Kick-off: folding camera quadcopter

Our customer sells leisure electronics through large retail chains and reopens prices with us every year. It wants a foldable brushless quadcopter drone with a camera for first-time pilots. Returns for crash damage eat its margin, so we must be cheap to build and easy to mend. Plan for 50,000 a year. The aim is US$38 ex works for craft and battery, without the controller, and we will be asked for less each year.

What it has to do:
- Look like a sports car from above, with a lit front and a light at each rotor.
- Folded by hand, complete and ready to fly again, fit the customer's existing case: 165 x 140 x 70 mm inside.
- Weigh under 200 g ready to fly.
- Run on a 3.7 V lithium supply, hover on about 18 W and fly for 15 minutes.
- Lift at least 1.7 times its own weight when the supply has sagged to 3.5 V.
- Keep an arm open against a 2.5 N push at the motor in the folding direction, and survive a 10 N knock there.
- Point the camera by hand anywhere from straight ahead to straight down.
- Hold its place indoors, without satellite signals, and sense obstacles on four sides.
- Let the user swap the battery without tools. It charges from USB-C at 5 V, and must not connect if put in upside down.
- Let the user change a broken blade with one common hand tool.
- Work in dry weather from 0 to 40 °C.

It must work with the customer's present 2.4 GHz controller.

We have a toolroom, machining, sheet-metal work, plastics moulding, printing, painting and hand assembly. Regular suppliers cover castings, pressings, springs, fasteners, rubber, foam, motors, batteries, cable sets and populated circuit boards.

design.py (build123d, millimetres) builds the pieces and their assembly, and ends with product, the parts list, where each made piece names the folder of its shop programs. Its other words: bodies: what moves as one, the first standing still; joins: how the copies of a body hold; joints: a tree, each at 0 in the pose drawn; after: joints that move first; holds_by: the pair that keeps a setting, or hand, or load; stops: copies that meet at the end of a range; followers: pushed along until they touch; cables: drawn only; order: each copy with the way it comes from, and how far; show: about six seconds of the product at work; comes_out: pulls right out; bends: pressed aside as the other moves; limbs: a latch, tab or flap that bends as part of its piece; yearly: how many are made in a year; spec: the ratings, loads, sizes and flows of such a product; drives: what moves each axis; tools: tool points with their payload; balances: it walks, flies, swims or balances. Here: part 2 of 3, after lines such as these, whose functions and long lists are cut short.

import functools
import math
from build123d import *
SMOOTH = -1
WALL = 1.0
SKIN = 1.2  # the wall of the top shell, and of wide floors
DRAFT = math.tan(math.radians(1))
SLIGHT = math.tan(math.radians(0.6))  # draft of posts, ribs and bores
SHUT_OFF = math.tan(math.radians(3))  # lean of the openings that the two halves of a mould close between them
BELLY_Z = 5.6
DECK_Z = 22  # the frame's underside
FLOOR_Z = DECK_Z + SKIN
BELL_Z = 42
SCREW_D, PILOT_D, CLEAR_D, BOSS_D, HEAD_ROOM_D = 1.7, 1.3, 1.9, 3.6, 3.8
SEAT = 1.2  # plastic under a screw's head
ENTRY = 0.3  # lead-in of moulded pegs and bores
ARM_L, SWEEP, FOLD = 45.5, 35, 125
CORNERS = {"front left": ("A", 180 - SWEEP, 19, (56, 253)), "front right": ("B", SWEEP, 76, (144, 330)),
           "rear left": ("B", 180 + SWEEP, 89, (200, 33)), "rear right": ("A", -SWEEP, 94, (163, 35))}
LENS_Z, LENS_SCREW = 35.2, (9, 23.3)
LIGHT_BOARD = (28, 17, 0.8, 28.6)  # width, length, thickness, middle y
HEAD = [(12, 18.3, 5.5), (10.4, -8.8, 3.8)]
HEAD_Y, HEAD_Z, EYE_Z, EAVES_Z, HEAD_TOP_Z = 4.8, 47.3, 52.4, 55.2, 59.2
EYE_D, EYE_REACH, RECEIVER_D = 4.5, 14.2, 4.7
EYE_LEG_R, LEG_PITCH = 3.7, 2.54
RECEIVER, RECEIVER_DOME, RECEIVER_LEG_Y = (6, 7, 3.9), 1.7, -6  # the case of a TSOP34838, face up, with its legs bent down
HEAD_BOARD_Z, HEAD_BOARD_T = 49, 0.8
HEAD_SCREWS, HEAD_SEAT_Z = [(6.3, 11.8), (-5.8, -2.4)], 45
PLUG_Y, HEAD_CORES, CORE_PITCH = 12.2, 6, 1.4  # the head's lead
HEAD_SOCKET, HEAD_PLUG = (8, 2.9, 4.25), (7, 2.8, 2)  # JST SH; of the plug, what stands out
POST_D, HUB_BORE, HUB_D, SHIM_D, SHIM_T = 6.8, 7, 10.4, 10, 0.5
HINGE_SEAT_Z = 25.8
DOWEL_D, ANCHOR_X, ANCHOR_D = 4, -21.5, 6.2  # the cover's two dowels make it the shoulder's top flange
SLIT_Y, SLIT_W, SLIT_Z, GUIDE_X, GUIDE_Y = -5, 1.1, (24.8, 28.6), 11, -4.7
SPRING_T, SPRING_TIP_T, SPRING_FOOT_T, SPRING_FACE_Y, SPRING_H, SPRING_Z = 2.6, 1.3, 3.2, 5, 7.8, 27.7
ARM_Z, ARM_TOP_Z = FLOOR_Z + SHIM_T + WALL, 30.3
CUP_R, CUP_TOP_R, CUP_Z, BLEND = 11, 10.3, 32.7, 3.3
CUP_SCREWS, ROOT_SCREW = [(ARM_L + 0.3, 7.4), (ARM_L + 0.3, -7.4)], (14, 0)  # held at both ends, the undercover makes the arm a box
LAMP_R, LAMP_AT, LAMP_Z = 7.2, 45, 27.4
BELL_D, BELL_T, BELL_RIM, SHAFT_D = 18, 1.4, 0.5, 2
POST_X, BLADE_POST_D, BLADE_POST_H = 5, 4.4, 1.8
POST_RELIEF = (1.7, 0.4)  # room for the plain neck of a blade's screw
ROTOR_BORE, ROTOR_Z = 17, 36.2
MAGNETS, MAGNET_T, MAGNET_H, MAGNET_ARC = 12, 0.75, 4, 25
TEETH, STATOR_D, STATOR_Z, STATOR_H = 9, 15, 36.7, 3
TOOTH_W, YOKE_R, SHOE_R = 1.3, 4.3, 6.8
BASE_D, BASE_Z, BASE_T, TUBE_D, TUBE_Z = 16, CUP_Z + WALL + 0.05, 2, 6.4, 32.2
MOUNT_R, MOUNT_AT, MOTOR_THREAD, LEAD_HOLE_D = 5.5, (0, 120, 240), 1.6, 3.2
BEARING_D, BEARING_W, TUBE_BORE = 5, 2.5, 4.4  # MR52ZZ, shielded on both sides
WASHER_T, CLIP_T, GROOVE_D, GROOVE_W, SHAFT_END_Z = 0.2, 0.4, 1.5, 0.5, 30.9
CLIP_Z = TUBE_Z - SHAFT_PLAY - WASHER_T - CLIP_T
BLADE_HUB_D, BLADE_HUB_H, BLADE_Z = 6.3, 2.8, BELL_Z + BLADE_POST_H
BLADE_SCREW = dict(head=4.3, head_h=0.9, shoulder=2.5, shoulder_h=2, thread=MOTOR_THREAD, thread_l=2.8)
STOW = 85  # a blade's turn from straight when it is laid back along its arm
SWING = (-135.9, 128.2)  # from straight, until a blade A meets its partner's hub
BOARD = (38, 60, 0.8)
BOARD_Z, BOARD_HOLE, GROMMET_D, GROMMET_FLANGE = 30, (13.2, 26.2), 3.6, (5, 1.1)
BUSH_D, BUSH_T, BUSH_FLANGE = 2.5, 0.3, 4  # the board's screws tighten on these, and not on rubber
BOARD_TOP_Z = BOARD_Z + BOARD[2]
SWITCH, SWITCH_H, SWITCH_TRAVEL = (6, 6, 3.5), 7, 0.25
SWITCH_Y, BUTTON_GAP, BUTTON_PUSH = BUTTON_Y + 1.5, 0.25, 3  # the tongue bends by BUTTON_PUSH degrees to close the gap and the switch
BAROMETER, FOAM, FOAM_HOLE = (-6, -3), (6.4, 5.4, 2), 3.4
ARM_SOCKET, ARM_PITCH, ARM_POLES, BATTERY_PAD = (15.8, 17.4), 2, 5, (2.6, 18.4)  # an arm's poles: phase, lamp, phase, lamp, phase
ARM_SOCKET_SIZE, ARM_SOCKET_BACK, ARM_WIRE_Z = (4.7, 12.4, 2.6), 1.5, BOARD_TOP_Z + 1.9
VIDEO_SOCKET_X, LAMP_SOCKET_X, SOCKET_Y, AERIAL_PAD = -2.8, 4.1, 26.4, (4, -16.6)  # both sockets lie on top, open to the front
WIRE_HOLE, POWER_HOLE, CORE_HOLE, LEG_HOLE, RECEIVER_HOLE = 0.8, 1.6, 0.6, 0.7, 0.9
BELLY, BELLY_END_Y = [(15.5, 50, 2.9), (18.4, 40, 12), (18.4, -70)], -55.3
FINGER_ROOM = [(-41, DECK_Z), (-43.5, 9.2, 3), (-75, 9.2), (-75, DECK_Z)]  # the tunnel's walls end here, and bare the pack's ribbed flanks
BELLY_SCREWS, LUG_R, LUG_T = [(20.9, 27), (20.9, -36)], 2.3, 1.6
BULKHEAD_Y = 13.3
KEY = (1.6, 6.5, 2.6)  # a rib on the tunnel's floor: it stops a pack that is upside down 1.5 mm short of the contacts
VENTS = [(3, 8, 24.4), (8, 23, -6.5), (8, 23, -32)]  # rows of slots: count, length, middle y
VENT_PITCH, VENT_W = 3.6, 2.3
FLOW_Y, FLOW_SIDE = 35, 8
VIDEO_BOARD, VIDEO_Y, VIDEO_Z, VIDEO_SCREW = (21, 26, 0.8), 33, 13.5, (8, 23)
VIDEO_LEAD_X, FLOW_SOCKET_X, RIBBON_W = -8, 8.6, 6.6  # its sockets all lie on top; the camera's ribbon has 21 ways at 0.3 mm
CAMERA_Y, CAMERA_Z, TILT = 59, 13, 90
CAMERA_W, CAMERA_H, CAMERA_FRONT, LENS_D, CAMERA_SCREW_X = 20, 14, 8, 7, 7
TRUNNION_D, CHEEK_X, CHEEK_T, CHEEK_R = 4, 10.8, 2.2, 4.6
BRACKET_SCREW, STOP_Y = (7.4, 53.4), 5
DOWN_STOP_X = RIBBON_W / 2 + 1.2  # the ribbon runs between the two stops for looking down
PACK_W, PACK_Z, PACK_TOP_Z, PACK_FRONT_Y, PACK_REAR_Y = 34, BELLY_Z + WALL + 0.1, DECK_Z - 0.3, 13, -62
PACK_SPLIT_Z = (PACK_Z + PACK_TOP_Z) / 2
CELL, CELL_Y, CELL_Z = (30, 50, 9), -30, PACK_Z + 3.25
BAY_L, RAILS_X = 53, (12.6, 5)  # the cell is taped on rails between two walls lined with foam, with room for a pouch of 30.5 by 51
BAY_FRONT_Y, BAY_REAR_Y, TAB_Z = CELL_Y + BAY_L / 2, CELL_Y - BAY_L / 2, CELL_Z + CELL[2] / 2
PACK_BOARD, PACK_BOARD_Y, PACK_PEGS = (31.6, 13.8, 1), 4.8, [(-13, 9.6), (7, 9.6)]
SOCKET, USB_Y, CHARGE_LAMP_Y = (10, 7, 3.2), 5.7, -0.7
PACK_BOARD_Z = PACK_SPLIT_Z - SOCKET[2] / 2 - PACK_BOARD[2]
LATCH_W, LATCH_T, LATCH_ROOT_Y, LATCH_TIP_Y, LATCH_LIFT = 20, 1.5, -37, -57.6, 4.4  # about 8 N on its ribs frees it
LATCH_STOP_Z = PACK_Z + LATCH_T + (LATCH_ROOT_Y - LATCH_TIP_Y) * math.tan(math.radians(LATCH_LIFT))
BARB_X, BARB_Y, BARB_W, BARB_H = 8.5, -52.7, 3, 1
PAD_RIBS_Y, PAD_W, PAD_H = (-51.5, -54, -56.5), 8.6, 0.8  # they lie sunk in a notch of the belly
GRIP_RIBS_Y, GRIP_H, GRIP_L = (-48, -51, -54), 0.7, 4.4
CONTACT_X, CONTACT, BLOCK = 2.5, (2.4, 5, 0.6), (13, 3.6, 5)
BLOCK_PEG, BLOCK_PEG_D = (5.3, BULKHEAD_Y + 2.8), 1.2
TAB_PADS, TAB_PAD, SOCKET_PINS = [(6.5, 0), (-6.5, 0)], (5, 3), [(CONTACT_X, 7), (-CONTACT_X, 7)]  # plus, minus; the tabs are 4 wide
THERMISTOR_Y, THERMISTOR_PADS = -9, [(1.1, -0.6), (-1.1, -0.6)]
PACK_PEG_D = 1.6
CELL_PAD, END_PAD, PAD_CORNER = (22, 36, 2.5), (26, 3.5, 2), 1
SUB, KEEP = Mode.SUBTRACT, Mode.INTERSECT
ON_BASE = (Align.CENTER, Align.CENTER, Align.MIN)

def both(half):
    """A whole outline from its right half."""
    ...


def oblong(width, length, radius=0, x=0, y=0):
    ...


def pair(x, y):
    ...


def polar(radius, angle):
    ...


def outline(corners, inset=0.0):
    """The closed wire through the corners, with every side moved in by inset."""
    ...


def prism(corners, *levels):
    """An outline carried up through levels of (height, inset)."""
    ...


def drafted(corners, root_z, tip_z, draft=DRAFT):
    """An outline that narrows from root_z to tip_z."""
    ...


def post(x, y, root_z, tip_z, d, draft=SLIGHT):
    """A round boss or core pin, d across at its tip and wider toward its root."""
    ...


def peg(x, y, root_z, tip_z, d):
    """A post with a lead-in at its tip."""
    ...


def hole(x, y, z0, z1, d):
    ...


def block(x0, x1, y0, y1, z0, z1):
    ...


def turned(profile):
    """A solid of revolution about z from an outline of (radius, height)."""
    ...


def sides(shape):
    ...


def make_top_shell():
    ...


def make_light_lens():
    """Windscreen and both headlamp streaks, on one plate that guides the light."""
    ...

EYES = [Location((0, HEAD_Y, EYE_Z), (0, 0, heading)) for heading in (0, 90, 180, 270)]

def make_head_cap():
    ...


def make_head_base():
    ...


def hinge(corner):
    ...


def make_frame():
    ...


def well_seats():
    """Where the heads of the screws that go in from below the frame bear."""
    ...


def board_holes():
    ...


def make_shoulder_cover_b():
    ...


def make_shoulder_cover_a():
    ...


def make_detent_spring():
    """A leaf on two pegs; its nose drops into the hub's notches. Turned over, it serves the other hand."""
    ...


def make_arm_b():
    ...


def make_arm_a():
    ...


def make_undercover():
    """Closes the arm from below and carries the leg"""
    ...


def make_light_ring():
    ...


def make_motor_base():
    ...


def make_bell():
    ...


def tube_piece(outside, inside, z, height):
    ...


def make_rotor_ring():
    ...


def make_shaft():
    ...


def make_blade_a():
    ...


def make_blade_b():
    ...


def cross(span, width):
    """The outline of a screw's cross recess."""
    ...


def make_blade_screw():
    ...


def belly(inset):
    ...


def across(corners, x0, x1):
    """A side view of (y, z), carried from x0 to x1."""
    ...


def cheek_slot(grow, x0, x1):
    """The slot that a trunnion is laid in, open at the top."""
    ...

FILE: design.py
def trunnion_seat():
    return Plane.YZ * hole(CAMERA_Y, CAMERA_Z, CHEEK_X - 0.5, CHEEK_X + CHEEK_T + 0.5, TRUNNION_D + 0.2)


def bulkhead_notch():
    return drafted(oblong(SOCKET[0] + 0.3, 3, 0, 0, BULKHEAD_Y + 0.5), DECK_Z, PACK_SPLIT_Z - BLOCK[2] / 2, SLIGHT)


def make_lower_shell():
    """Battery tunnel, camera bay and the cheeks of the camera"""
    floor, front = BELLY_Z + WALL, BELLY[0][1]
    with BuildPart() as room:
        add(belly(WALL))
        add(drafted(oblong(40, 1.25, 0, 0, BULKHEAD_Y + 0.5), floor, DECK_Z, SLIGHT), mode=SUB)
        add(drafted(oblong(12, 1.2, 0, 0, BULKHEAD_Y + WALL + BLOCK[1] + 0.65), floor, PACK_SPLIT_Z + 1, SLIGHT), mode=SUB)  # backs the contact block
        add(sides(drafted(oblong(1.1, 5, 0, 5.2, BULKHEAD_Y + 3), floor, PACK_SPLIT_Z - BLOCK[2] / 2, SLIGHT)), mode=SUB)
        add(drafted(oblong(*KEY[:2], 0, 0, BULKHEAD_Y - KEY[1] / 2), floor, floor + KEY[2]), mode=SUB)
        add(sides(post(*VIDEO_SCREW, floor, VIDEO_Z, BOSS_D)), mode=SUB)
        add(sides(post(VIDEO_SCREW[0], 2 * VIDEO_Y - VIDEO_SCREW[1], floor, VIDEO_Z, 2)), mode=SUB)
        add(drafted(oblong(FLOW_SIDE + 2.3, FLOW_SIDE + 2.3, 1, 0, FLOW_Y), floor, floor + 2.5), mode=SUB)
        add(drafted(oblong(FLOW_SIDE + 0.25, FLOW_SIDE + 0.25, 0, 0, FLOW_Y), floor + 2.5, floor))
    with BuildPart() as shell:
        add(belly(0))
        nose = CAMERA_Y + CHEEK_R
        cheek = across([(front - 0.9, DECK_Z), (nose + 1.6, DECK_Z), (nose - 0.5, CAMERA_Z - CHEEK_R, CHEEK_R), (front - 0.9, CAMERA_Z - CHEEK_R)], CHEEK_X - 1, CHEEK_X + CHEEK_T + 1)
        add(sides(cheek & drafted(oblong(CHEEK_T + 0.2, 40, 0, CHEEK_X + CHEEK_T / 2, CAMERA_Y), DECK_Z, BELLY_Z, SLIGHT)))
        for x, y in BELLY_SCREWS:
            add(sides(drafted([(x + LUG_R, y + LUG_R, 2), (x + LUG_R, y - LUG_R, 2), (x - 3, y - LUG_R - 1), (x - 3, y + LUG_R + 1)], DECK_Z, DECK_Z - LUG_T)))
        add(room.part, mode=SUB)
        add(across([(BELLY_END_Y, BELLY_Z), (BELLY_END_Y - 3, DECK_Z), (-75, DECK_Z), (-75, BELLY_Z)], -20, 20), mode=SUB)
        add(finger_room(), mode=SUB)
        add([*sides(cheek_slot(0.1, CHEEK_X - 0.5, CHEEK_X + CHEEK_T + 0.5)), *sides(trunnion_seat()), bulkhead_notch(), ribbon_notch()], mode=SUB)
        add([hole(*spot, DECK_Z - LUG_T, DECK_Z, CLEAR_D) for screw in BELLY_SCREWS for spot in pair(*screw)], mode=SUB)
        add(sides(hole(*VIDEO_SCREW, VIDEO_Z - 5.9, VIDEO_Z, PILOT_D)), mode=SUB)
        with BuildSketch(Plane.XY.offset(BELLY_Z)):
            for count, length, y in VENTS:
                with Locations((0, y)), GridLocations(VENT_PITCH, 0, count, 1):
                    SlotOverall(length, VENT_W, rotation=90)
            with Locations((0, FLOW_Y)):
                Circle(2.8)
            with Locations(*pair(BARB_X, BARB_Y - 0.1)):  # the latch's barbs drop in here
                Rectangle(BARB_W + 0.8, 3.8, align=(Align.CENTER, Align.MIN))
            with Locations((0, PAD_RIBS_Y[0] + 1.7)):  # and a finger finds its ribs here
                RectangleRounded(PAD_W + 1.4, 12, 1.5, align=(Align.CENTER, Align.MAX))
        extrude(amount=WALL, mode=SUB)
    return shell.part


def finger_room():
    return across(FINGER_ROOM, -20, 20)


def ribbon_notch():
    return drafted(oblong(RIBBON_W + 1.4, 4, 0, 0, BELLY[0][1] - 0.5), DECK_Z, DECK_Z - 6, SHUT_OFF)


def make_camera_bracket():
    """Its fingers close the cheeks' slots over the trunnions, and it carries the stop for looking ahead"""
    plate_z = DECK_Z - WALL
    with BuildPart() as bracket:
        add(drafted(oblong(2 * CHEEK_X - 0.4, 14.6, 1, 0, CAMERA_Y - 1), DECK_Z, plate_z))
        finger = drafted(oblong(CHEEK_T + 0.2, TRUNNION_D + 0.3, 0, CHEEK_X + CHEEK_T / 2, CAMERA_Y), DECK_Z, CAMERA_Z + 1, SLIGHT * 1.6)
        add(sides(finger - trunnion_seat()))
        add(sides(drafted(oblong(2, TRUNNION_D - 0.2, 0, CHEEK_X - 0.3, CAMERA_Y), DECK_Z, plate_z)))
        add(drafted(oblong(10, 1.2, 0, 0, CAMERA_Y + STOP_Y), plate_z, CAMERA_Z + CAMERA_H / 2 - (STOP_Y - 0.6) * DRAFT))
        add(sides(hole(*BRACKET_SCREW, plate_z, DECK_Z, CLEAR_D)), mode=SUB)
    return bracket.part


# The camera's halves are drawn with z along the line of sight and y downward
def camera_nose(inset):
    return prism(oblong(CAMERA_W, CAMERA_H, 3), (0, inset), (CAMERA_FRONT - 1 - 0.4 * inset, inset + (CAMERA_FRONT - 1 - 0.4 * inset) * DRAFT), (CAMERA_FRONT - inset, 1.1 + 0.45 * inset))


def camera_back(inset):
    drum = Plane.YZ * hole(0, 0, -CAMERA_W, CAMERA_W, CAMERA_H - 2 * inset)
    return drum & prism(oblong(CAMERA_W, CAMERA_H + 0.02, 3), (-8, inset + 8 * DRAFT), (0, inset))


def trunnions(side):
    end, r = CHEEK_X + CHEEK_T, TRUNNION_D / 2
    pins = Plane.YZ * turned([(0, CAMERA_W / 2 - 0.8), (r, CAMERA_W / 2 - 0.8), (r, end - ENTRY), (r - ENTRY, end), (0, end)])
    return sides(pins & block(0, 20, -5, 5, min(0, 5 * side), max(0, 5 * side)))


def make_camera_front():
    with BuildPart() as room:
        add(camera_nose(SKIN))
        add(sides(post(CAMERA_SCREW_X, 0, CAMERA_FRONT, 0, 3)), mode=SUB)
        add(sides(drafted(oblong(2.4, 1.2, 0, CAMERA_SCREW_X + 1.6), CAMERA_FRONT, 0, SLIGHT)), mode=SUB)
        add([drafted(oblong(1.2, 2, 0, 0, y), CAMERA_FRONT, 1, SLIGHT) for y in (-5.35, 5.35)], mode=SUB)  # they keep the module upright
    with BuildPart() as front:
        add([camera_nose(0), *trunnions(1)])
        add(post(0, 0, CAMERA_FRONT, CAMERA_FRONT + 0.6, LENS_D + 2.2, 0.5))  # bezel
        add(room.part, mode=SUB)
        add(sides(hole(CAMERA_SCREW_X, 0, 0, 5.4, 1.1)), mode=SUB)
        add(hole(0, 0, CAMERA_FRONT - SKIN, CAMERA_FRONT + 1, LENS_D + 0.1), mode=SUB)
    return front.part


def camera_wells():
    return sides(post(CAMERA_SCREW_X, 0, -CAMERA_H / 2 - 0.5, -SEAT, 3))


def make_camera_rear():
    with BuildPart() as rear:
        add([camera_back(0), *trunnions(-1)])
        add(sides(drafted(oblong(1.4, 1.6, 0, DOWN_STOP_X, 2.7), -5.6, CAMERA_Z - DECK_Z + WALL)))  # stops for looking down
        add(camera_back(WALL).cut(*sides(post(CAMERA_SCREW_X, 0, -8, 0, 5)), *(drafted(oblong(1.2, 5, 0, 0, y), -8, 0, SLIGHT) for y in (-5.3, 5.3))), mode=SUB)
        add([*camera_wells(), *sides(hole(CAMERA_SCREW_X, 0, -SEAT, 0, 1.6))], mode=SUB)
        add(block(-RIBBON_W / 2 - 0.4, RIBBON_W / 2 + 0.4, -0.8, 0.8, -8, -5), mode=SUB)  # the ribbon's way out
    return rear.part


def pack(inset, side):
    """One half of the pack's case as a solid; side is -1 for the lower, 1 for the upper."""
    plan = both([(PACK_W / 2, PACK_FRONT_Y, 2.6), (PACK_W / 2, PACK_REAR_Y + 2, 4), (0, PACK_REAR_Y, SMOOTH)])
    far, bevel = (PACK_TOP_Z, 0.8) if side > 0 else (PACK_Z, 2)
    return prism(plan, *sorted([(PACK_SPLIT_Z, inset), (far - side * (bevel + 0.42 * inset), 0.1 + inset), (far - side * inset, bevel + 0.1 + 0.42 * inset)]))


def pack_windows():
    """For the contact socket in front, and for the USB-C socket and the charge lamp on the right."""
    half, flank = SOCKET[2] / 2, Plane.YZ.offset(PACK_W / 2 - 1.3)
    return [block(-SOCKET[0] / 2 - 0.1, SOCKET[0] / 2 + 0.1, PACK_FRONT_Y - 1.3, PACK_FRONT_Y + 1, PACK_SPLIT_Z - half - 0.1, PACK_SPLIT_Z + half + 0.1),
            flank * prism(oblong(9.6, 3.8, 1.2, USB_Y, PACK_SPLIT_Z), (0, 0), (2, 0)), flank * hole(CHARGE_LAMP_Y, PACK_SPLIT_Z, 0, 2, 1.4)]


def keyway(wall=0):
    """The channel for the tunnel's key; with a wall, the hump that it makes inside the pack."""
    return drafted(oblong(KEY[0] + 0.6 + 2 * wall, 2 * (KEY[1] + wall), 0, 0, BULKHEAD_Y - 0.2), PACK_Z, PACK_Z + KEY[2] + 0.1 + wall)


def grip_ribs(side):
    return [piece for y in GRIP_RIBS_Y for piece in sides(drafted(oblong(2 * GRIP_H, 1.4, 0.5, PACK_W / 2, y), PACK_SPLIT_Z, PACK_SPLIT_Z + side * GRIP_L))]


def bay_wall(face_y, root_z, tip_z, half_width=PACK_W / 2):
    """A wall at one end of the cell, with a lead-in for the foam."""
    out, up, lean = math.copysign(1, face_y - CELL_Y), math.copysign(1, tip_z - root_z), abs(tip_z - root_z) * SLIGHT
    corners = [(-lean, root_z), (0, tip_z - up * 1.5), (ENTRY, tip_z), (SKIN, tip_z), (SKIN + lean, root_z)]
    return across([(face_y + out * y, z) for y, z in corners], -half_width, half_width)


def make_pack_lower():
    floor = PACK_Z + WALL
    with BuildPart() as room:
        add(pack(WALL, -1))
        for x, start in zip(RAILS_X, (BAY_REAR_Y + 2, LATCH_ROOT_Y + 0.5)):  # the cell lies clear of the latch
            add(sides(drafted(oblong(1.1, BAY_FRONT_Y + 0.5 - start, 0, x, (BAY_FRONT_Y + 0.5 + start) / 2), floor, CELL_Z)), mode=SUB)
        add(drafted(oblong(2 * RAILS_X[0], 1.1, 0, 0, LATCH_ROOT_Y + 0.8), floor, CELL_Z), mode=SUB)  # and this rib makes the latch's root stiff
        add([bay_wall(BAY_FRONT_Y, PACK_Z, TAB_Z - 0.8), keyway(WALL)], mode=SUB)
        add(sides(drafted(oblong(1.1, 2.4, 0, 13.6, BAY_FRONT_Y + 2), floor, PACK_BOARD_Z, SLIGHT)), mode=SUB)  # the board lies on these and on two posts
        add([post(*spot, floor, PACK_BOARD_Z, 2.6) for spot in PACK_PEGS], mode=SUB)
    with BuildPart() as case:
        add([pack(0, -1), *grip_ribs(-1)])
        add([room.part, keyway(), *pack_windows()], mode=SUB)
        add([peg(*spot, PACK_BOARD_Z, PACK_SPLIT_Z, PACK_PEG_D - 0.05) for spot in PACK_PEGS])  # they pass the board, and locate the upper half
        with BuildSketch(Plane.XY.offset(PACK_Z)):  # the slot that frees the latch
            with Locations((0, LATCH_ROOT_Y)):
                Rectangle(LATCH_W + 2, LATCH_ROOT_Y - LATCH_TIP_Y + 1, align=(Align.CENTER, Align.MAX))
                Rectangle(LATCH_W, LATCH_ROOT_Y - LATCH_TIP_Y, align=(Align.CENTER, Align.MAX), mode=SUB)
        extrude(amount=WALL, mode=SUB)
        add(block(-LATCH_W / 2, LATCH_W / 2, LATCH_TIP_Y, LATCH_ROOT_Y + 0.8, floor, PACK_Z + LATCH_T))
        add(sides(across([(BARB_Y, PACK_Z), (BARB_Y + 0.02, PACK_Z - BARB_H), (BARB_Y + 0.8, PACK_Z - BARB_H), (BARB_Y + 3.2, PACK_Z)], BARB_X - BARB_W / 2, BARB_X + BARB_W / 2)))
        add([drafted(oblong(PAD_W, 1.3, 0.5, 0, y), PACK_Z, PACK_Z - PAD_H, 0.1) for y in PAD_RIBS_Y])
    return case.part


def make_pack_upper():
    ceiling, board_top = PACK_TOP_Z - WALL, PACK_BOARD_Z + PACK_BOARD[2]
    with BuildPart() as room:
        add(pack(WALL, 1))
        add(bay_wall(BAY_FRONT_Y, PACK_TOP_Z, TAB_Z + 0.6) - drafted(oblong(3, 4, 0, 0, BAY_FRONT_Y), TAB_Z, PACK_TOP_Z), mode=SUB)  # the tabs pass under it, the thermistor's leads through it
    with BuildPart() as case:
        add([pack(0, 1), *grip_ribs(1)])
        add(room.part, mode=SUB)
        reach = prism(oblong(PACK_W, 6, 0, 0, BAY_REAR_Y), (LATCH_STOP_Z, WALL + 0.6), (PACK_SPLIT_Z, WALL + 0.35)) + pack(WALL / 2, 1)
        add(bay_wall(BAY_REAR_Y, ceiling, LATCH_STOP_Z) & reach)  # it reaches into the lower half, and is the latch's stop
        add(drafted(oblong(6, 1.1, 0, 0, PACK_FRONT_Y - 4.5), ceiling, PACK_SPLIT_Z + SOCKET[2] / 2, SLIGHT))  # holds the socket down
        add([post(*spot, ceiling, board_top, PACK_PEG_D + 1.9) for spot in PACK_PEGS])  # and these the board on its pegs
        add([drafted(oblong(2.6, 1.8, 0, x, PACK_FRONT_Y - 1.5), ceiling, PACK_SPLIT_Z, SLIGHT) for x, y in PACK_PEGS])  # tied to the wall, they leave no thin steel
        add([post(*spot, board_top, ceiling - 2, PACK_PEG_D - 0.05) for spot in PACK_PEGS], mode=SUB)
        add(pack_windows(), mode=SUB)
    return case.part


def pad_piece(width, length, height):
    with BuildPart() as pad:
        with BuildSketch():
            RectangleRounded(width, length, PAD_CORNER)
        extrude(amount=height)
    return pad.part


def make_cell_pad():
    return pad_piece(*CELL_PAD)


def make_cell_end_pad():
    return pad_piece(*END_PAD)


def make_barometer_foam():
    """Open-celled; it lets the air's pressure through, and no draught or light."""
    return pad_piece(*FOAM)


def make_barometer_collar():
    with BuildPart() as collar:
        add(pad_piece(*FOAM))
        Hole(FOAM_HOLE / 2)
    return collar.part


def bare_board(corners, thickness, holes):
    with BuildPart() as board:
        extrude(Face(corners), thickness, dir=(0, 0, 1))
        add([hole(x, y, 0, thickness, d) for x, y, d in holes], mode=SUB)
    return board.part


def quarters(x, y):
    return pair(x, y) + pair(x, -y)


ARM_PINS = [(ARM_SOCKET[0], ARM_SOCKET[1] + ((ARM_POLES - 1) / 2 - k) * ARM_PITCH) for k in range(ARM_POLES)]
HEAD_PADS = [((k - (HEAD_CORES - 1) / 2) * CORE_PITCH, PLUG_Y) for k in range(HEAD_CORES)]
LIGHT_PADS = pair(1.3, 31)
EMITTER_LEGS = [tuple((place * Pos(EYE_LEG_R, side * LEG_PITCH / 2)).position)[:2] for place in EYES for side in (1, -1)]
RECEIVER_LEGS = [(k * LEG_PITCH, HEAD_Y + RECEIVER_LEG_Y) for k in (-1, 0, 1)]


def make_main_board():
    wires = [(*spot, WIRE_HOLE) for pad in ARM_PINS for spot in quarters(*pad)] + [(*AERIAL_PAD, WIRE_HOLE)] + [(*spot, POWER_HOLE) for spot in pair(*BATTERY_PAD)]
    return bare_board(outline(oblong(*BOARD[:2], 2)), BOARD[2], [(*spot, GROMMET_D) for spot in board_holes()] + wires)


def make_head_board():
    legs = [(*spot, CORE_HOLE) for spot in HEAD_PADS] + [(*spot, LEG_HOLE) for spot in EMITTER_LEGS] + [(*spot, RECEIVER_HOLE) for spot in RECEIVER_LEGS]
    return bare_board(outline(both(HEAD), 2), HEAD_BOARD_T, [(*spot, CLEAR_D) for spot in HEAD_SCREWS] + legs)


def make_light_board():
    width, length, thickness, y = LIGHT_BOARD
    return bare_board(outline(oblong(width, length, 4, 0, y)), thickness, [(*spot, CLEAR_D) for spot in pair(*LENS_SCREW)] + [(*spot, WIRE_HOLE) for spot in LIGHT_PADS])


def make_pack_board():
    holes = [(*spot, PACK_PEG_D + 0.1) for spot in PACK_PEGS] + [(*spot, POWER_HOLE) for spot in SOCKET_PINS]
    return bare_board(outline(oblong(*PACK_BOARD[:2], 1.2, 0, PACK_BOARD_Y)), PACK_BOARD[2], holes)


# Bought parts
def solid_of(*shapes, less=()):
    with BuildPart() as part:
        add(list(shapes))
        if less:
            add(list(less), mode=SUB)
    return part.part


def make_screw(d, length):
    head, high = 0.95 * d, 0.83 * d
    profile = [(0, -length), (0.09 * d, -length), (d / 2, 0.8 * d - length), (d / 2, 0), (head, 0), (head, 0.48 * d), (0.66 * head, high), (0, high)]
    return solid_of(turned(profile), less=[prism(cross(1.05 * d, 0.25 * d), (0.3 * d, 0), (high, 0))])


def make_motor_screw():
    head_r, r, length = 1.9, MOTOR_THREAD / 2, 4
    profile = [(0, -length), (r - 0.2, -length), (r, 0.2 - length), (r, 0), (head_r, 0), (head_r, 0.3), (1.4, 0.4), (1.1, 1.2), (0, 1.2)]
    return solid_of(turned(profile), less=[prism(cross(1.7, 0.4), (0.4, 0), (1.2, 0))])


def make_stator_core():
    with BuildPart() as core:
        with BuildSketch(Plane.XY.offset(STATOR_Z)):
            Circle(STATOR_D / 2)
            Circle(SHOE_R, mode=SUB)
            with PolarLocations(SHOE_R + 0.3, TEETH, 180 / TEETH):
                Rectangle(2, 1.1, mode=SUB)
            with PolarLocations(5.4, TEETH):
                Rectangle(3.2, TOOTH_W)
            Circle(YOKE_R)
            Circle(TUBE_D / 2 + 0.02, mode=SUB)
        extrude(amount=STATOR_H)
    return core.part


def make_winding():
    with BuildPart() as coil:
        with BuildSketch(Plane.YZ.offset(YOKE_R + 0.05)), Locations((0, STATOR_Z + STATOR_H / 2)):
            RectangleRounded(2.9, STATOR_H + 1.3, 1.1)
            Rectangle(TOOTH_W, STATOR_H, mode=SUB)
        extrude(amount=2.25)
    with BuildPart() as winding:
        with PolarLocations(0, TEETH):
            add(coil.part)
        add(tube_piece(12.6, 9.6, STATOR_Z - 0.8, 0.4))  # the coils' links and star point
    return winding.part

def make_magnet():
    outside, top = ROTOR_BORE / 2 - 0.02, BELL_Z - BELL_T
    with BuildPart() as magnet:
        with BuildSketch(Plane.XZ), Locations((outside, top)):
            Rectangle(MAGNET_T, MAGNET_H, align=(Align.MAX, Align.MAX))
        revolve(axis=Axis.Z, revolution_arc=MAGNET_ARC)
    return magnet.part


def make_clip():
    """DIN 6799 for a groove of 1.5."""
    return solid_of(tube_piece(4, GROOVE_D, 0, CLIP_T), less=[block(0, 3, -0.63, 0.63, 0, CLIP_T)])


def make_lamp():
    return solid_of(turned([(0, 0), (1.9, 0), (1.9, 1), (1.5, 1), (1.5, 5.16, 1.45), (0, 5.16)]), *(block(x - 0.25, x + 0.25, -0.25, 0.25, -4, 0) for x in (-1.25, 1.25)))


def make_emitter():
    """An infrared diode in its black sleeve, along x, with its legs bent down to the board."""
    sleeve = Rot(0, 90, 0) * turned([(0, 8.3), (EYE_D / 2, 8.3), (EYE_D / 2, EYE_REACH, 0.5), (1.5, EYE_REACH), (1.5, EYE_REACH - 1.2), (0, EYE_REACH - 0.3)])
    leg = lambda y: (block(EYE_LEG_R - 0.24, 8.4, y - 0.24, y + 0.24, -0.24, 0.24), block(EYE_LEG_R - 0.24, EYE_LEG_R + 0.24, y - 0.24, y + 0.24, HEAD_BOARD_Z - 0.4 - EYE_Z, 0))
    return solid_of(sleeve, *leg(LEG_PITCH / 2), *leg(-LEG_PITCH / 2))


def make_receiver():
    (width, length, height), top = RECEIVER, HEAD_TOP_Z - WALL - 0.05
    case = block(-width / 2, width / 2, width / 2 - length, width / 2, top - height, top)
    ball = (RECEIVER_D ** 2 / 4 + RECEIVER_DOME ** 2) / (2 * RECEIVER_DOME)
    dome = Pos(0, 0, top + RECEIVER_DOME - ball) * Solid.make_sphere(ball)
    leg = lambda x, y, z: (block(x - 0.25, x + 0.25, y - 0.2, 0, z - 0.2, z + 0.2), block(x - 0.25, x + 0.25, y - 0.2, y + 0.2, HEAD_BOARD_Z - 0.4, z))
    return solid_of(case, dome & block(-3, 3, -3, 3, top, HEAD_TOP_Z + 3), *(piece for x, _ in RECEIVER_LEGS for piece in leg(x, RECEIVER_LEG_Y, top - height + 1.3)))


def slab(width, length, z0, z1, x=0, y=0):
    return block(x - width / 2, x + width / 2, y - length / 2, y + length / 2, z0, z1)


def make_head_plug():
    """Two ribs on one side key it."""
    (width, depth, height), mouth = HEAD_PLUG, HEAD_SOCKET[2]
    return solid_of(slab(width, depth, mouth, mouth + height), slab(width - 0.4, 1.6, mouth - 3, mouth), *sides(slab(0.5, 0.3, mouth - 3, mouth, 2.8, 0.95)))


def make_head_socket():
    return solid_of(slab(*HEAD_SOCKET[:2], 0, HEAD_SOCKET[2]), less=[make_head_plug()])


def make_arm_plug():
    """Pressed in from above; it fits only with its neck in the gap that the wires leave by."""
    (depth, width, height), back = ARM_SOCKET_SIZE, ARM_SOCKET_BACK
    return solid_of(slab(depth - 1.4, width - 1.2, 0.6, height + 0.3, depth / 2 - back), slab(1, width - 2.6, 0.6, height + 0.3, depth - back - 0.5))


def make_arm_socket():
    (depth, width, height), back = ARM_SOCKET_SIZE, ARM_SOCKET_BACK
    pins = [slab(0.5, 0.5, -BOARD[2] - 0.6, 0, 0, y - ARM_SOCKET[1]) for x, y in ARM_PINS]
    return solid_of(slab(depth, width, 0, height, depth / 2 - back), *pins, less=[make_arm_plug()])


def make_switch():
    return solid_of(block(-SWITCH[0] / 2, SWITCH[0] / 2, -SWITCH[1] / 2, SWITCH[1] / 2, 0, SWITCH[2]), less=[hole(0, 0, 1.5 - SWITCH_TRAVEL, SWITCH[2], 3.5)])


def make_switch_stem():
    return solid_of(hole(0, 0, 1.5, SWITCH_H, 3.4))


def make_grommet():
    """As its bush squeezes it, by a tenth."""
    (flange, high), waist, bore = GROMMET_FLANGE, GROMMET_D / 2, BUSH_D / 2
    return solid_of(turned([(bore, -high), (flange / 2, -high), (flange / 2, 0), (waist, 0), (waist, BOARD[2]), (flange / 2, BOARD[2]), (flange / 2, BOARD[2] + high), (bore, BOARD[2] + high)]))


def make_bush():
    """A tubular rivet to DIN 7340 A, left unset."""
    return solid_of(tube_piece(BUSH_D, BUSH_D - 2 * BUSH_T, -GROMMET_FLANGE[1], BOARD[2] + 2 * GROMMET_FLANGE[1]), tube_piece(BUSH_FLANGE, BUSH_D - 2 * BUSH_T, BOARD[2] + GROMMET_FLANGE[1], BUSH_T))


def make_camera_module():
    return solid_of(block(-4.3, 4.3, -4.3, 4.3, 0, 3), block(-4, 4, -4, 4, 3, CAMERA_FRONT - SKIN), turned([(0, 3), (LENS_D / 2, 3), (LENS_D / 2, CAMERA_FRONT + 0.3), (2, CAMERA_FRONT + 0.3), (1.6, CAMERA_FRONT - 0.2), (0, CAMERA_FRONT)]))


def make_flow_camera():
    half = FLOW_SIDE / 2
    return solid_of(block(-half, half, -half, half, 0, 4), hole(0, 0, -0.8, 0, 5.2))


def make_video_board():
    width, length, thickness = VIDEO_BOARD
    parts = [slab(10, 13, thickness, thickness + 1.6), slab(RIBBON_W + 1.6, 3, thickness, thickness + 1.2, 0, 11),
             slab(2.9, 6, thickness, thickness + 2.8, VIDEO_LEAD_X), slab(3, RIBBON_W + 1.6, thickness, thickness + 1.2, FLOW_SOCKET_X, FLOW_Y - VIDEO_Y)]
    return solid_of(block(-width / 2, width / 2, -length / 2, length / 2, 0, thickness), *parts, less=sides(hole(VIDEO_SCREW[0], VIDEO_SCREW[1] - VIDEO_Y, 0, thickness, CLEAR_D)))


def contact_blades(length):
    width, _, thickness = CONTACT
    return sides(block(CONTACT_X - width / 2, CONTACT_X + width / 2, BULKHEAD_Y - length, BULKHEAD_Y, PACK_SPLIT_Z - thickness / 2, PACK_SPLIT_Z + thickness / 2))


def make_contact_block():
    width, depth, height = BLOCK
    low, high, back = PACK_SPLIT_Z - height / 2, PACK_SPLIT_Z + height / 2, BULKHEAD_Y + WALL + 0.1
    tabs = sides(block(CONTACT_X - 1, CONTACT_X + 1, back + 2.2, back + 2.8, high, high + 1.5))
    return solid_of(block(-width / 2, width / 2, back, back + depth - 0.1, low, high), block(-SOCKET[0] / 2, SOCKET[0] / 2, BULKHEAD_Y, back, low, high), *contact_blades(CONTACT[1]), *tabs,
                    less=sides(hole(*BLOCK_PEG, high - 3, high, BLOCK_PEG_D)))


def make_pack_socket():
    width, depth, height = SOCKET
    pins = [hole(*spot, PACK_BOARD_Z - 1, PACK_SPLIT_Z - height / 2, POWER_HOLE - 0.2) for spot in SOCKET_PINS]
    return solid_of(block(-width / 2, width / 2, PACK_FRONT_Y - depth, PACK_FRONT_Y, PACK_SPLIT_Z - height / 2, PACK_SPLIT_Z + height / 2), *pins, less=contact_blades(CONTACT[1] + 0.5))


def make_cell():
    with BuildPart() as cell:
        Box(*CELL, align=ON_BASE)
        fillet(cell.edges().filter_by(Axis.Y), 1.5)
    return cell.part


def make_thermistor():
    return solid_of(slab(2.4, 4, 0, 0.7))


def make_o_ring():
    return solid_of(Solid.make_torus(TRUNNION_D / 2 + 0.5, 0.5))


# Where things stand
def motor(corner):
    return hinge(corner) * Pos(ARM_L, 0)


def rotor(corner):
    return Location(motor(corner).position, (0, 0, CORNERS[corner][2]))


def blade(corner, k):
    return Location((rotor(corner) * Pos(POST_X * (1, -1)[k], 0, BLADE_Z)).position, (0, 0, CORNERS[corner][3][k]))


def handed(corner, x, y, z):
    """A place on an arm or its shoulder, as drawn for hand B."""
    return hinge(corner) * Pos(x, y if CORNERS[corner][0] == "B" else -y, z)


def signs(corner):
    return [math.copysign(1, v) for v in polar(1, CORNERS[corner][1])]


def socket(corner):
    sx, sy = signs(corner)
    return Location((sx * ARM_SOCKET[0], sy * ARM_SOCKET[1], BOARD_TOP_Z), (0, 0, 90 - 90 * sx))


def of_hand(hand):
    return [corner for corner in CORNERS if CORNERS[corner][0] == hand]


UPWARD = Rot(180, 0, 0)  # a screw that goes in from below
CAMERA = Location((0, CAMERA_Y, CAMERA_Z), (-90, 0, 0))
ARM_SEATS = [*((*spot, ARM_Z - SEAT) for spot in CUP_SCREWS), (*ROOT_SCREW, ARM_Z - WALL)]
END_PADS = [Location((0, CELL_Y + end * CELL[1] / 2, TAB_Z + up * (END_PAD[1] / 2 + 0.8)), (-90 * end, 0, 0)) for end in (1, -1) for up in (1, -1)]

if __name__ == "__main__":
    arm_b, cover_b, blade_a = make_arm_b(), make_shoulder_cover_b(), make_blade_a()
    arm_a, cover_a, blade_b = make_arm_a(), make_shoulder_cover_a(), make_blade_b()
    undercover, detent_spring, light_ring, lamp = make_undercover(), make_detent_spring(), make_light_ring(), make_lamp()
    motor_base, stator_core, winding, bell, rotor_ring = make_motor_base(), make_stator_core(), make_winding(), make_bell(), make_rotor_ring()
    shaft, magnet, clip, blade_screw, grommet, emitter, o_ring = make_shaft(), make_magnet(), make_clip(), make_blade_screw(), make_grommet(), make_emitter(), make_o_ring()
    outer_ring, inner_ring = tube_piece(BEARING_D, 3.3, 0, BEARING_W), tube_piece(3.2, SHAFT_D, 0, BEARING_W)
    shim, washer, bush = tube_piece(SHIM_D, HUB_BORE, 0, SHIM_T), tube_piece(3.1, SHAFT_D + 0.05, 0, WASHER_T), make_bush()
    arm_screw, shell_screw, board_screw, head_screw = (make_screw(SCREW_D, length) for length in (5, 6, 8, 10))
    motor_screw, camera_screw, arm_socket, arm_plug, end_pad = make_motor_screw(), make_screw(1.4, 6), make_arm_socket(), make_arm_plug(), make_cell_end_pad()
    bearing_seats = [motor(corner) * Pos(0, 0, z) for corner in CORNERS for z in (TUBE_Z, STATOR_Z + STATOR_H - BEARING_W)]
    assembly = Compound(children=[
        Location() * make_frame(),  # Frame-1
        Location() * make_top_shell(),  # Top shell-1
        Location() * make_lower_shell(),  # Lower shell-1
        Location() * make_light_lens(),  # Light lens-1
        *[hinge(corner) * cover_a for corner in of_hand("A")],  # Shoulder cover A
        *[hinge(corner) * cover_b for corner in of_hand("B")],  # Shoulder cover B
        *[hinge(corner) * Location((0, 0, SPRING_Z), (180 * (CORNERS[corner][0] == "A"), 0, 0)) * detent_spring for corner in CORNERS],  # Detent spring
        *[hinge(corner) * Pos(0, 0, FLOOR_Z) * shim for corner in CORNERS],  # Hinge shim
        *[hinge(corner) * Pos(0, 0, HINGE_SEAT_Z) * UPWARD * shell_screw for corner in CORNERS],  # Hinge screw
        *[Pos(x, y, z) * UPWARD * shell_screw for x, y, z in well_seats()[:4]],  # Top shell screw
        *[Pos(*spot, DECK_Z - LUG_T) * UPWARD * shell_screw for screw in BELLY_SCREWS for spot in pair(*screw)],  # Lower shell screw
        *[hinge(corner) * arm_a for corner in of_hand("A")],  # Arm A
        *[hinge(corner) * arm_b for corner in of_hand("B")],  # Arm B
        *[hinge(corner) * undercover for corner in CORNERS],  # Undercover
        *[hinge(corner) * Pos(*seat) * UPWARD * arm_screw for corner in CORNERS for seat in ARM_SEATS],  # Arm screw
        *[motor(corner) * light_ring for corner in CORNERS],  # Light ring
        *[handed(corner, ARM_L + polar(LAMP_R, LAMP_AT)[0], polar(LAMP_R, LAMP_AT)[1], LAMP_Z) * lamp for corner in CORNERS],  # Arm lamp
        *[motor(corner) * motor_base for corner in CORNERS],  # Motor base
        *[motor(corner) * Pos(*polar(MOUNT_R, angle), CUP_Z - SKIN) * UPWARD * motor_screw for corner in CORNERS for angle in MOUNT_AT],  # Motor screw
        *[motor(corner) * stator_core for corner in CORNERS],  # Stator core
        *[motor(corner) * winding for corner in CORNERS],  # Stator winding
        *[seat * outer_ring for seat in bearing_seats],  # Bearing outer ring
        *[seat * inner_ring for seat in bearing_seats],  # Bearing inner ring
        *[rotor(corner) * bell for corner in CORNERS],  # Bell
        *[rotor(corner) * rotor_ring for corner in CORNERS],  # Rotor ring
        *[rotor(corner) * Rot(0, 0, k * 360 / MAGNETS) * magnet for corner in CORNERS for k in range(MAGNETS)],  # Rotor magnet
        *[rotor(corner) * shaft for corner in CORNERS],  # Motor shaft
        *[rotor(corner) * Pos(0, 0, CLIP_Z + CLIP_T) * washer for corner in CORNERS],  # Shaft washer
        *[rotor(corner) * Pos(0, 0, CLIP_Z) * clip for corner in CORNERS],  # Shaft clip
        *[blade(corner, k) * blade_a for corner in of_hand("A") for k in (0, 1)],  # Blade A
        *[blade(corner, k) * blade_b for corner in of_hand("B") for k in (0, 1)],  # Blade B
        *[blade(corner, k) * blade_screw for corner in CORNERS for k in (0, 1)],  # Blade screw
        Pos(0, 0, BOARD_Z) * make_main_board(),  # Main board-1
        *[Pos(*spot, BOARD_Z) * grommet for spot in board_holes()],  # Grommet
        *[Pos(*spot, BOARD_Z) * bush for spot in board_holes()],  # Grommet bush
        *[Pos(*spot, BOARD_TOP_Z + GROMMET_FLANGE[1] + BUSH_T) * board_screw for spot in board_holes()],  # Board screw
        Pos(0, SWITCH_Y, BOARD_TOP_Z) * make_switch(),  # Power switch-1
        Pos(0, SWITCH_Y, BOARD_TOP_Z) * make_switch_stem(),  # Power switch stem-1
        Pos(0, PLUG_Y, BOARD_TOP_Z) * make_head_socket(),  # Head socket-1
        *[socket(corner) * arm_socket for corner in CORNERS],  # Arm socket
        *[socket(corner) * arm_plug for corner in CORNERS],  # Arm plug
        Pos(*BAROMETER, BOARD_TOP_Z) * make_barometer_collar(),  # Barometer collar-1
        Pos(*BAROMETER, BOARD_TOP_Z + FOAM[2]) * make_barometer_foam(),  # Barometer foam-1
        Pos(0, 0, LENS_Z - LIGHT_BOARD[2]) * make_light_board(),  # Light board-1
        *[Pos(*spot, LENS_Z - LIGHT_BOARD[2]) * UPWARD * shell_screw for spot in pair(*LENS_SCREW)],  # Lens screw
        Location() * make_head_base(),  # Head base-1
        Location() * make_head_cap(),  # Head cap-1
        Pos(0, 0, HEAD_BOARD_Z) * make_head_board(),  # Head board-1
        *[place * emitter for place in EYES],  # Infrared emitter
        Pos(0, HEAD_Y) * make_receiver(),  # Infrared receiver-1
        Pos(0, PLUG_Y, BOARD_TOP_Z) * make_head_plug(),  # Head plug-1
        *[Pos(*spot, HEAD_SEAT_Z) * UPWARD * head_screw for spot in HEAD_SCREWS],  # Head screw
        Location() * make_camera_bracket(),  # Camera bracket-1
        *[Pos(*spot, DECK_Z - WALL) * UPWARD * shell_screw for spot in pair(*BRACKET_SCREW)],  # Bracket screw
        CAMERA * make_camera_front(),  # Camera front-1
        CAMERA * make_camera_rear(),  # Camera rear-1
        CAMERA * make_camera_module(),  # Camera module-1
        *[CAMERA * Pos(*spot, -SEAT) * UPWARD * camera_screw for spot in pair(CAMERA_SCREW_X, 0)],  # Camera screw
        *[Location((*spot, CAMERA_Z), (0, 90, 0)) * o_ring for spot in pair((CAMERA_W / 2 + CHEEK_X) / 2, CAMERA_Y)],  # Friction ring
        Pos(0, FLOW_Y, BELLY_Z + WALL) * make_flow_camera(),  # Flow camera-1
        Pos(0, VIDEO_Y, VIDEO_Z) * make_video_board(),  # Video board-1
        *[Pos(*spot, VIDEO_Z + VIDEO_BOARD[2]) * shell_screw for spot in pair(*VIDEO_SCREW)],  # Video screw
        Location() * make_contact_block(),  # Contact block-1
        Location() * make_pack_lower(),  # Pack lower-1
        Location() * make_pack_upper(),  # Pack upper-1
        Pos(0, CELL_Y, CELL_Z) * make_cell(),  # Cell-1
        Pos(0, CELL_Y, CELL_Z + CELL[2]) * make_cell_pad(),  # Cell pad-1
        *[place * end_pad for place in END_PADS],  # Cell end pad
        Pos(0, THERMISTOR_Y, CELL_Z + CELL[2]) * make_thermistor(),  # Thermistor-1
        Pos(0, 0, PACK_BOARD_Z) * make_pack_board(),  # Pack board-1
        Location() * make_pack_socket(),  # Pack socket-1
    ])


def copies(piece, corner, count=1):
    """The names of a corner's copies of a piece; a handed piece ends in "*"."""
    hand = CORNERS[corner][0]
    place = of_hand(hand).index(corner) if piece.endswith("*") else list(CORNERS).index(corner)
    return [f"{piece.replace('*', hand)}-{place * count + k + 1}" for k in range(count)]


def one(piece, corner):
    return copies(piece, corner)[0]


def numbered(piece, count):
    return [f"{piece}-{k + 1}" for k in range(count)]


def xyz(place):
    return [round(v, 3) for v in place.position]


def turn_to(target, now):
    return (target - now + 180) % 360 - 180


def sense(corner):
    """Rotors A turn clockwise from above."""
    return -1 if CORNERS[corner][0] == "A" else 1


def straight(corner, k):
    """How far a blade turns until it points straight out."""
    hand, heading, posts, blades = CORNERS[corner]
    return turn_to(posts + 180 * k, blades[k])


def swing(corner, k):
    return sorted(round(straight(corner, k) - sense(corner) * end, 1) for end in SWING)


def flying(corner, turns):
    """The rotor spun on, with its blades flung straight."""
    return {f"{corner} rotor": 360 * turns, **{f"{corner} blade {k + 1}": straight(corner, k) for k in (0, 1)}}


def stowed(corner, turns=0):
    """The bell's posts across the arm, and both blades laid back along it."""
    hand, heading, posts, blades = CORNERS[corner]
    lay = {f"{corner} blade {k + 1}": straight(corner, k) + (1, -1)[k] * STOW for k in (0, 1)}
    return {f"{corner} rotor": 360 * turns + sense(corner) * turn_to(heading + 90, posts), **lay}


UP, DOWN = [0, 0, 1], [0, 0, -1]


def put(names, way=None, travel=30):
    names = [names] if isinstance(names, str) else names
    return {"put": names, "from": way, "travel": travel} if way else {"put": names}


STATOR_PIECES = [("Motor base", 1), ("Stator core", 1), ("Stator winding", 1), ("Bearing outer ring", 2)]
ROTOR_PIECES = [("Bell", 1), ("Rotor ring", 1), ("Rotor magnet", MAGNETS), ("Motor shaft", 1), ("Shaft washer", 1), ("Shaft clip", 1), ("Bearing inner ring", 2)]


def all_of(c, *pieces):
    return [name for piece, count in pieces for name in copies(piece, c, count)]


def arm_steps(c):
    """The motor's leads go through the cup, and then with the lamp's into the plug's housing."""
    return {"group": f"{c} arm", "steps": [put(one("Arm *", c)), put(one("Light ring", c), UP), put(all_of(c, *STATOR_PIECES, *ROTOR_PIECES), UP), put(copies("Motor screw", c, 3), DOWN),
                                           put(one("Arm lamp", c), DOWN), put(one("Undercover", c), DOWN), put(copies("Arm screw", c, 3), DOWN)]}


def arm_joins(c):
    return [[one("Arm lamp", c), one("Arm *", c), "glue"], [one("Arm socket", c), "Main board-1", "solder"], [one("Arm plug", c), one("Arm socket", c), "press"]]


def arm_bodies(c):
    return {f"{c} arm": all_of(c, ("Arm *", 1), ("Undercover", 1), ("Arm screw", 3), ("Light ring", 1), ("Arm lamp", 1), ("Motor screw", 3), *STATOR_PIECES),
            f"{c} rotor": all_of(c, *ROTOR_PIECES, ("Blade screw", 2)),
            **{f"{c} blade {k + 1}": [name] for k, name in enumerate(copies("Blade *", c, 2))}}


def arm_joints(c):
    return [{"name": f"{c} fold", "type": "hinge", "on": "body", "moves": f"{c} arm", "at": xyz(hinge(c) * Pos(0, 0, SPRING_Z)), "axis": [0, 0, -sense(c)], "range": [0, FOLD],
             "after": stowed(c), "holds_by": [one("Detent spring", c), one("Arm *", c)]},
            {"name": f"{c} rotor", "type": "hinge", "on": f"{c} arm", "moves": f"{c} rotor", "at": xyz(motor(c) * Pos(0, 0, STATOR_Z)), "axis": [0, 0, sense(c)]},
            *({"name": f"{c} blade {k + 1}", "type": "hinge", "on": f"{c} rotor", "moves": f"{c} blade {k + 1}", "at": xyz(blade(c, k) * Pos(0, 0, 1)), "axis": UP, "range": swing(c, k),
               "after": {f"{c} blade {2 - k}": straight(c, 1 - k)}} for k in (0, 1))]


def arm_wires(c):
    """Three phases and the lamp's two leads, one above the other: along the channel, round the hub, through the shoulder's slit and duct,
    under the main board, and in a soft loop round its edge into the plug."""
    sx, sy = signs(c)
    on_arm = lambda *points: [[f"{c} arm", xyz(handed(c, *p))] for p in points]
    in_shoulder = lambda *points: [["body", xyz(handed(c, *p))] for p in points]
    in_body = lambda *points: [["body", [round(v, 2) for v in (sx * x, sy * y, z)]] for x, y, z in points]
    lamp_x, lamp_y = polar(LAMP_R, LAMP_AT)
    edge, wires = BOARD[0] / 2, []
    for k, ((_, pin_y), colour) in enumerate(zip(ARM_PINS, ("red", "yellow", "black", "blue", "white"))):
        z, y = 27.9 - 0.65 * k, 0.45 * (k - 2)
        if k % 2:
            start = on_arm((ARM_L + lamp_x + 1.25 * (2 - k), lamp_y - 0.25, z - 1.3), (ARM_L + 2.5, 1.5 + y, z - 0.8), (ARM_L - 5, y, z - 0.5))
        else:
            start = on_arm((ARM_L - 5.9, y, STATOR_Z - 0.8), (ARM_L - 6, y, 31), (ARM_L - 6.8, y - 0.4, z + 0.9))
        channel = on_arm(*((*spot, z) for spot in [(36.5, -2.2), (33.5, -4.3), (31, GUIDE_Y), (GUIDE_X + 1, GUIDE_Y), (GUIDE_X - 1, GUIDE_Y), (7.3, -5.1), (4.3, -5.8), (1.4, -6.1), (-1.2, -5.7)]))
        bow = in_shoulder(*((*spot, z) for spot in [(-11, -0.8), (-14, -1.8), (-18.6, -4.6), (ANCHOR_X + 1, SLIT_Y), (ANCHOR_X - 1, SLIT_Y), (-25, SLIT_Y)]))
        duct = in_body(*((*spot, z) for spot in [(24, 34), (23.3, 31.6), (20.3, 30.9), (18, 29.2), (17.2, 26.5), (17.2, pin_y + 2.4), (17.9, pin_y + 0.7)]))
        loop = in_body((edge + 0.6, pin_y, z), (edge + 2.3, pin_y, z + 0.7), (edge + 3, pin_y, (z + ARM_WIRE_Z) / 2), (edge + 2.3, pin_y, ARM_WIRE_Z - 0.7), (edge + 0.6, pin_y, ARM_WIRE_Z), (edge, pin_y, ARM_WIRE_Z))
        wires.append({"d": 0.5 if k % 2 else 0.8, "finish": f"{colour} rubber", "through": start + channel + bow + duct + loop})
    return wires


def lead(d, colour, *points):
    """A cable through points of the body, or of the link that a point names first."""
    return {"d": d, "finish": f"{colour} rubber", "through": [[p[0] if isinstance(p[0], str) else "body", [round(v, 2) for v in p[-3:]]] for p in points]}


def head_lead():
    """Six soft cores in a loop of 50 mm: they don't tie the gyroscope's board to the shell, and are plugged in while the shell stands open."""
    top, cores = BOARD_TOP_Z + HEAD_SOCKET[2] + HEAD_PLUG[2], []
    for (pad_x, y), colour in zip(HEAD_PADS, ("black", "red", "white", "yellow", "green", "blue")):
        x = pad_x / CORE_PITCH
        loop = [(y, top), (y - 0.7, 38.8), (y - 2.4, 39.5), (-5, 39.5), (-6.6, 40.1), (-7.2, 41.6), (-6.6, 43.1), (-5, 43.7), (y - 2.4, 43.7), (y - 0.7, 44.4), (y, 46.1)]
        cores.append(lead(0.6, colour, *((x, *spot) for spot in loop), (pad_x, y, HEAD_BOARD_Z)))
    return cores


def pack_leads():
    cell_end, cell_top, board_top = CELL_Y + CELL[1] / 2, CELL_Z + CELL[2], PACK_BOARD_Z + PACK_BOARD[2]
    tabs = [lead(0.2, "grey", *(("pack", x, *spot) for spot in [(cell_end, TAB_Z), (y - 2.2, TAB_Z - 0.1), (y - 1.2, board_top + 0.5), (y, board_top)])) for x, y in TAB_PADS]
    way = lambda y: [(THERMISTOR_Y + 2, cell_top + 0.35), (BAY_FRONT_Y, cell_top + 0.4), (y - 0.8, cell_top - 1.2), (y, board_top)]
    return tabs + [lead(0.4, "black", *(("pack", x * 0.6, *spot) for spot in way(y)[:-1]), ("pack", x, y, board_top)) for x, y in THERMISTOR_PADS]


def body_leads():
    tab_y, tab_z, video_top, mouth_y = BULKHEAD_Y + WALL + 2.9, PACK_SPLIT_Z + BLOCK[2] / 2 + 0.9, VIDEO_Z + VIDEO_BOARD[2], SOCKET_Y + 2.6
    leads = []
    for side, colour, (pad_x, pad_y) in zip((1, -1), ("red", "black"), LIGHT_PADS):
        # The battery leads are soldered on at the bench; the contact block, their plug, passes through the deck's window
        x, y = side * BATTERY_PAD[0], BATTERY_PAD[1]
        leads.append(lead(1.8, colour, (side * CONTACT_X, tab_y, tab_z), (x, 21.5, tab_z), (x, 25.3, 19.2), (x, 26.9, 23), (x, 25.3, 26.8), (x, 21.5, 28.4), (x, y + 0.6, 28.9), (x, y, BOARD_Z)))
        x, out = LAMP_SOCKET_X + side * 0.5, -side * 0.5
        leads.append(lead(0.6, colour, (x, mouth_y, 32.3), (x + 0.5, 33, 31.3), (8, 38 + out, 27.5), (14, 38 + out, 26), (15.5 + out, 34.5, 27), (9, 32.5 + out, 28.5), (pad_x + 0.8, pad_y + 0.6, 31.5), (pad_x, pad_y, LENS_Z - LIGHT_BOARD[2])))
    return leads + head_lead() + pack_leads() + [
        lead(1.2, "white", (VIDEO_LEAD_X, VIDEO_Y, video_top + 2.8), (VIDEO_LEAD_X - 0.3, VIDEO_Y - 1.5, 19.6), (-11, 27.5, 20.4), (-15, 31, 20.4), (-14, 37, 20.4), (-8, 39, 20.4), (-4, 37.8, 21.6),
             (VIDEO_SOCKET_X, 37, 25), (VIDEO_SOCKET_X, 36.6, 29.4), (VIDEO_SOCKET_X, 33, 32.3), (VIDEO_SOCKET_X, mouth_y, 32.3)),
        lead(0.2, "#b5651d", ("camera", 0, CAMERA_Y + 0.4, CAMERA_Z), ("camera", 0, CAMERA_Y - CAMERA_H / 2 - 0.2, CAMERA_Z), (0, 50.5, 19.2), (0, 48.6, 20.8), (0, 45, 20.8), (0, 43, 19.2), (0, 47.2, 17.6), (0, 47.4, 15.4), (0, VIDEO_Y + 12.5, video_top + 0.6)),
        lead(0.2, "#b5651d", (FLOW_SIDE / 2, FLOW_Y, BELLY_Z + WALL + 3.8), (12, FLOW_Y, 10.8), (14.2, FLOW_Y, 12.8), (12.4, FLOW_Y, video_top + 0.6), (FLOW_SOCKET_X + 1.5, FLOW_Y, video_top + 0.6)),
        lead(0.7, "black", (*AERIAL_PAD, BOARD_Z), (AERIAL_PAD[0], -18, 26), (AERIAL_PAD[0], -22.5, FLOOR_Z + 0.4), (AERIAL_PAD[0], -35, FLOOR_Z + 0.4), (0, -39, FLOOR_Z + 0.4), (-5, -39, FLOOR_Z + 0.4)),
    ]


ORANGE, BLACK = "#ff8a3c plastic", "#1f2228 plastic"


def made(name, material="ABS", finish=BLACK, **more):
    return {name: {"folder": name.lower().replace(" ", "_"), "material": material, "finish": finish, **more}}


def tapping(size, *names):
    return {name: {"bought": f"TAPPING {size}"} for name in names}


def of_motor(name, material, finish, grams, **more):
    return {name: {"bought": MOTOR, "material": material, "finish": finish, "grams": grams, **more}}


MOTOR = "brushless outrunner motor 1503, 4000 rpm/V, 0.18 ohm, 3.7 V 4.5 A, balanced, with shielded bearings and leads"
TACTILE = "tactile switch 6 x 6 x 7, 12 V 50 mA, 1.6 N"
THREAD = {"d": MOTOR_THREAD, "pitch": 0.35}

product = {
    "name": "Folding brushless camera quadcopter",
    "yearly": 50000,
    "pieces": {
        **made("Frame"), **made("Top shell", finish=ORANGE), **made("Lower shell"), **made("Light lens", "PC", "#f4f4f6 plastic"),
        **made("Shoulder cover A", finish=ORANGE), **made("Shoulder cover B", finish=ORANGE), **made("Arm A"), **made("Arm B"), **made("Undercover"),
        **made("Detent spring", "acetal (POM)", flexible=True), **made("Light ring", "PC", "clear"),
        **made("Blade A", "PA6", "#343948 plastic"), **made("Blade B", "PA6", "#343948 plastic"),
        **made("Head base", finish="#2f3340 plastic"), **made("Head cap", finish="#2f3340 plastic"),
        **made("Camera bracket"), **made("Camera front"), **made("Camera rear"), **made("Pack lower"), **made("Pack upper"),
        "Blade screw": {"bought": "shoulder screw 2.5 x 2, thread M1.6 x 2.8, head 4.3 x 0.9, cross recess, with a dry nylon locking patch", "material": "cold-heading steel C10C", "finish": "nickel",
                        "threads": [{"male": True, **THREAD, "from": [0, 0, 0], "to": [0, 0, -BLADE_SCREW["thread_l"]]}]},
        **made("Cell pad", "foam", "black foam"), **made("Cell end pad", "foam", "black foam"), **made("Barometer collar", "foam", "black foam"), **made("Barometer foam", "foam", "black foam"),
        **made("Main board", "FR4", "green plastic"), **made("Head board", "FR4", "green plastic"), **made("Light board", "FR4", "white plastic"), **made("Pack board", "FR4", "green plastic"),
        **tapping("1.7x6", "Hinge screw", "Top shell screw", "Lower shell screw", "Lens screw", "Bracket screw", "Video screw"),
        **tapping("1.7x5", "Arm screw"), **tapping("1.7x8", "Board screw"), **tapping("1.7x10", "Head screw"), **tapping("1.4x6", "Camera screw"),
        "Motor screw": {"bought": "washer-head screw M1.6 x 4, cross recess, with a dry nylon locking patch", "material": "cold-heading steel C10C", "finish": "nickel",
                        "threads": [{"male": True, **THREAD, "from": [0, 0, 0], "to": [0, 0, -4]}]},
        "Friction ring": {"bought": "ORING 4x1"},
        "Arm lamp": {"bought": "LED 3", "finish": "clear"},
        "Hinge shim": {"bought": "shim washer 7 x 10 x 0.5", "material": "acetal (POM)", "finish": "white plastic"},
        **of_motor("Motor base", "aluminium 6061-T6", "aluminium", 1.05,
                   threads=[{"male": False, **THREAD, "from": [*polar(MOUNT_R, a), BASE_Z], "to": [*polar(MOUNT_R, a), BASE_Z + BASE_T]} for a in MOUNT_AT]),
        **of_motor("Bell", "aluminium 6061-T6", "aluminium", 0.7,
                   threads=[{"male": False, **THREAD, "from": [*spot, BLADE_Z - POST_RELIEF[1]], "to": [*spot, BELL_Z - BELL_T]} for spot in pair(POST_X, 0)]),
        **of_motor("Stator core", "electrical steel M270-35A", "#30453a paint", 1.8), **of_motor("Stator winding", "copper", "copper", 1.1),
        **of_motor("Rotor ring", "mild steel S235", "nickel", 1.14), **of_motor("Rotor magnet", "neodymium", "nickel", 0.07),
        **of_motor("Motor shaft", "stainless steel 420", "stainless steel", 0.27), **of_motor("Shaft washer", "brass", "brass", 0.007), **of_motor("Shaft clip", "spring steel", "steel", 0.03),
        **of_motor("Bearing outer ring", "bearing steel 100Cr6", "steel", 0.13), **of_motor("Bearing inner ring", "bearing steel 100Cr6", "steel", 0.06),
        "Grommet": {"bought": "damping grommet 2.5 x 3.6 x 3.3", "material": "silicone", "finish": "blue rubber"},
        "Grommet bush": {"bought": "tubular rivet DIN 7340 A 2.5 x 0.3 x 3", "material": "brass", "finish": "brass"},
        "Power switch": {"bought": TACTILE, "finish": "black plastic", "grams": 0.2},
        "Power switch stem": {"bought": TACTILE, "finish": "black plastic", "grams": 0.05},
        # Each connector is brass contacts, insulated from each other in a plastic body
        "Head socket": {"bought": "connector JST SH, 6 poles, 1 A, socket BM06B-SRSS-TB", "material": "brass", "finish": "white plastic", "grams": 0.12},
        "Head plug": {"bought": "connector JST SH, 6 poles, 1 A, plug SHR-06V-S-B with crimped leads", "material": "brass", "finish": "white plastic", "grams": 0.08},
        "Arm socket": {"bought": "keyed low connector 2 mm, 5 poles, 5 A, socket", "material": "brass", "finish": "white plastic", "grams": 0.14},
        "Arm plug": {"bought": "keyed low connector 2 mm, 5 poles, 5 A, plug with crimped contacts", "material": "brass", "finish": "white plastic", "grams": 0.16},
        "Infrared emitter": {"bought": "infrared LED 940 nm, 1.3 V 0.03 W, in a 4.5 mm sleeve", "finish": "#0c0c10 plastic", "grams": 0.12},
        "Infrared receiver": {"bought": "infrared receiver TSOP34838, 38 kHz, 2.5 to 5.5 V", "finish": "#0c0c10 plastic", "grams": 0.35},
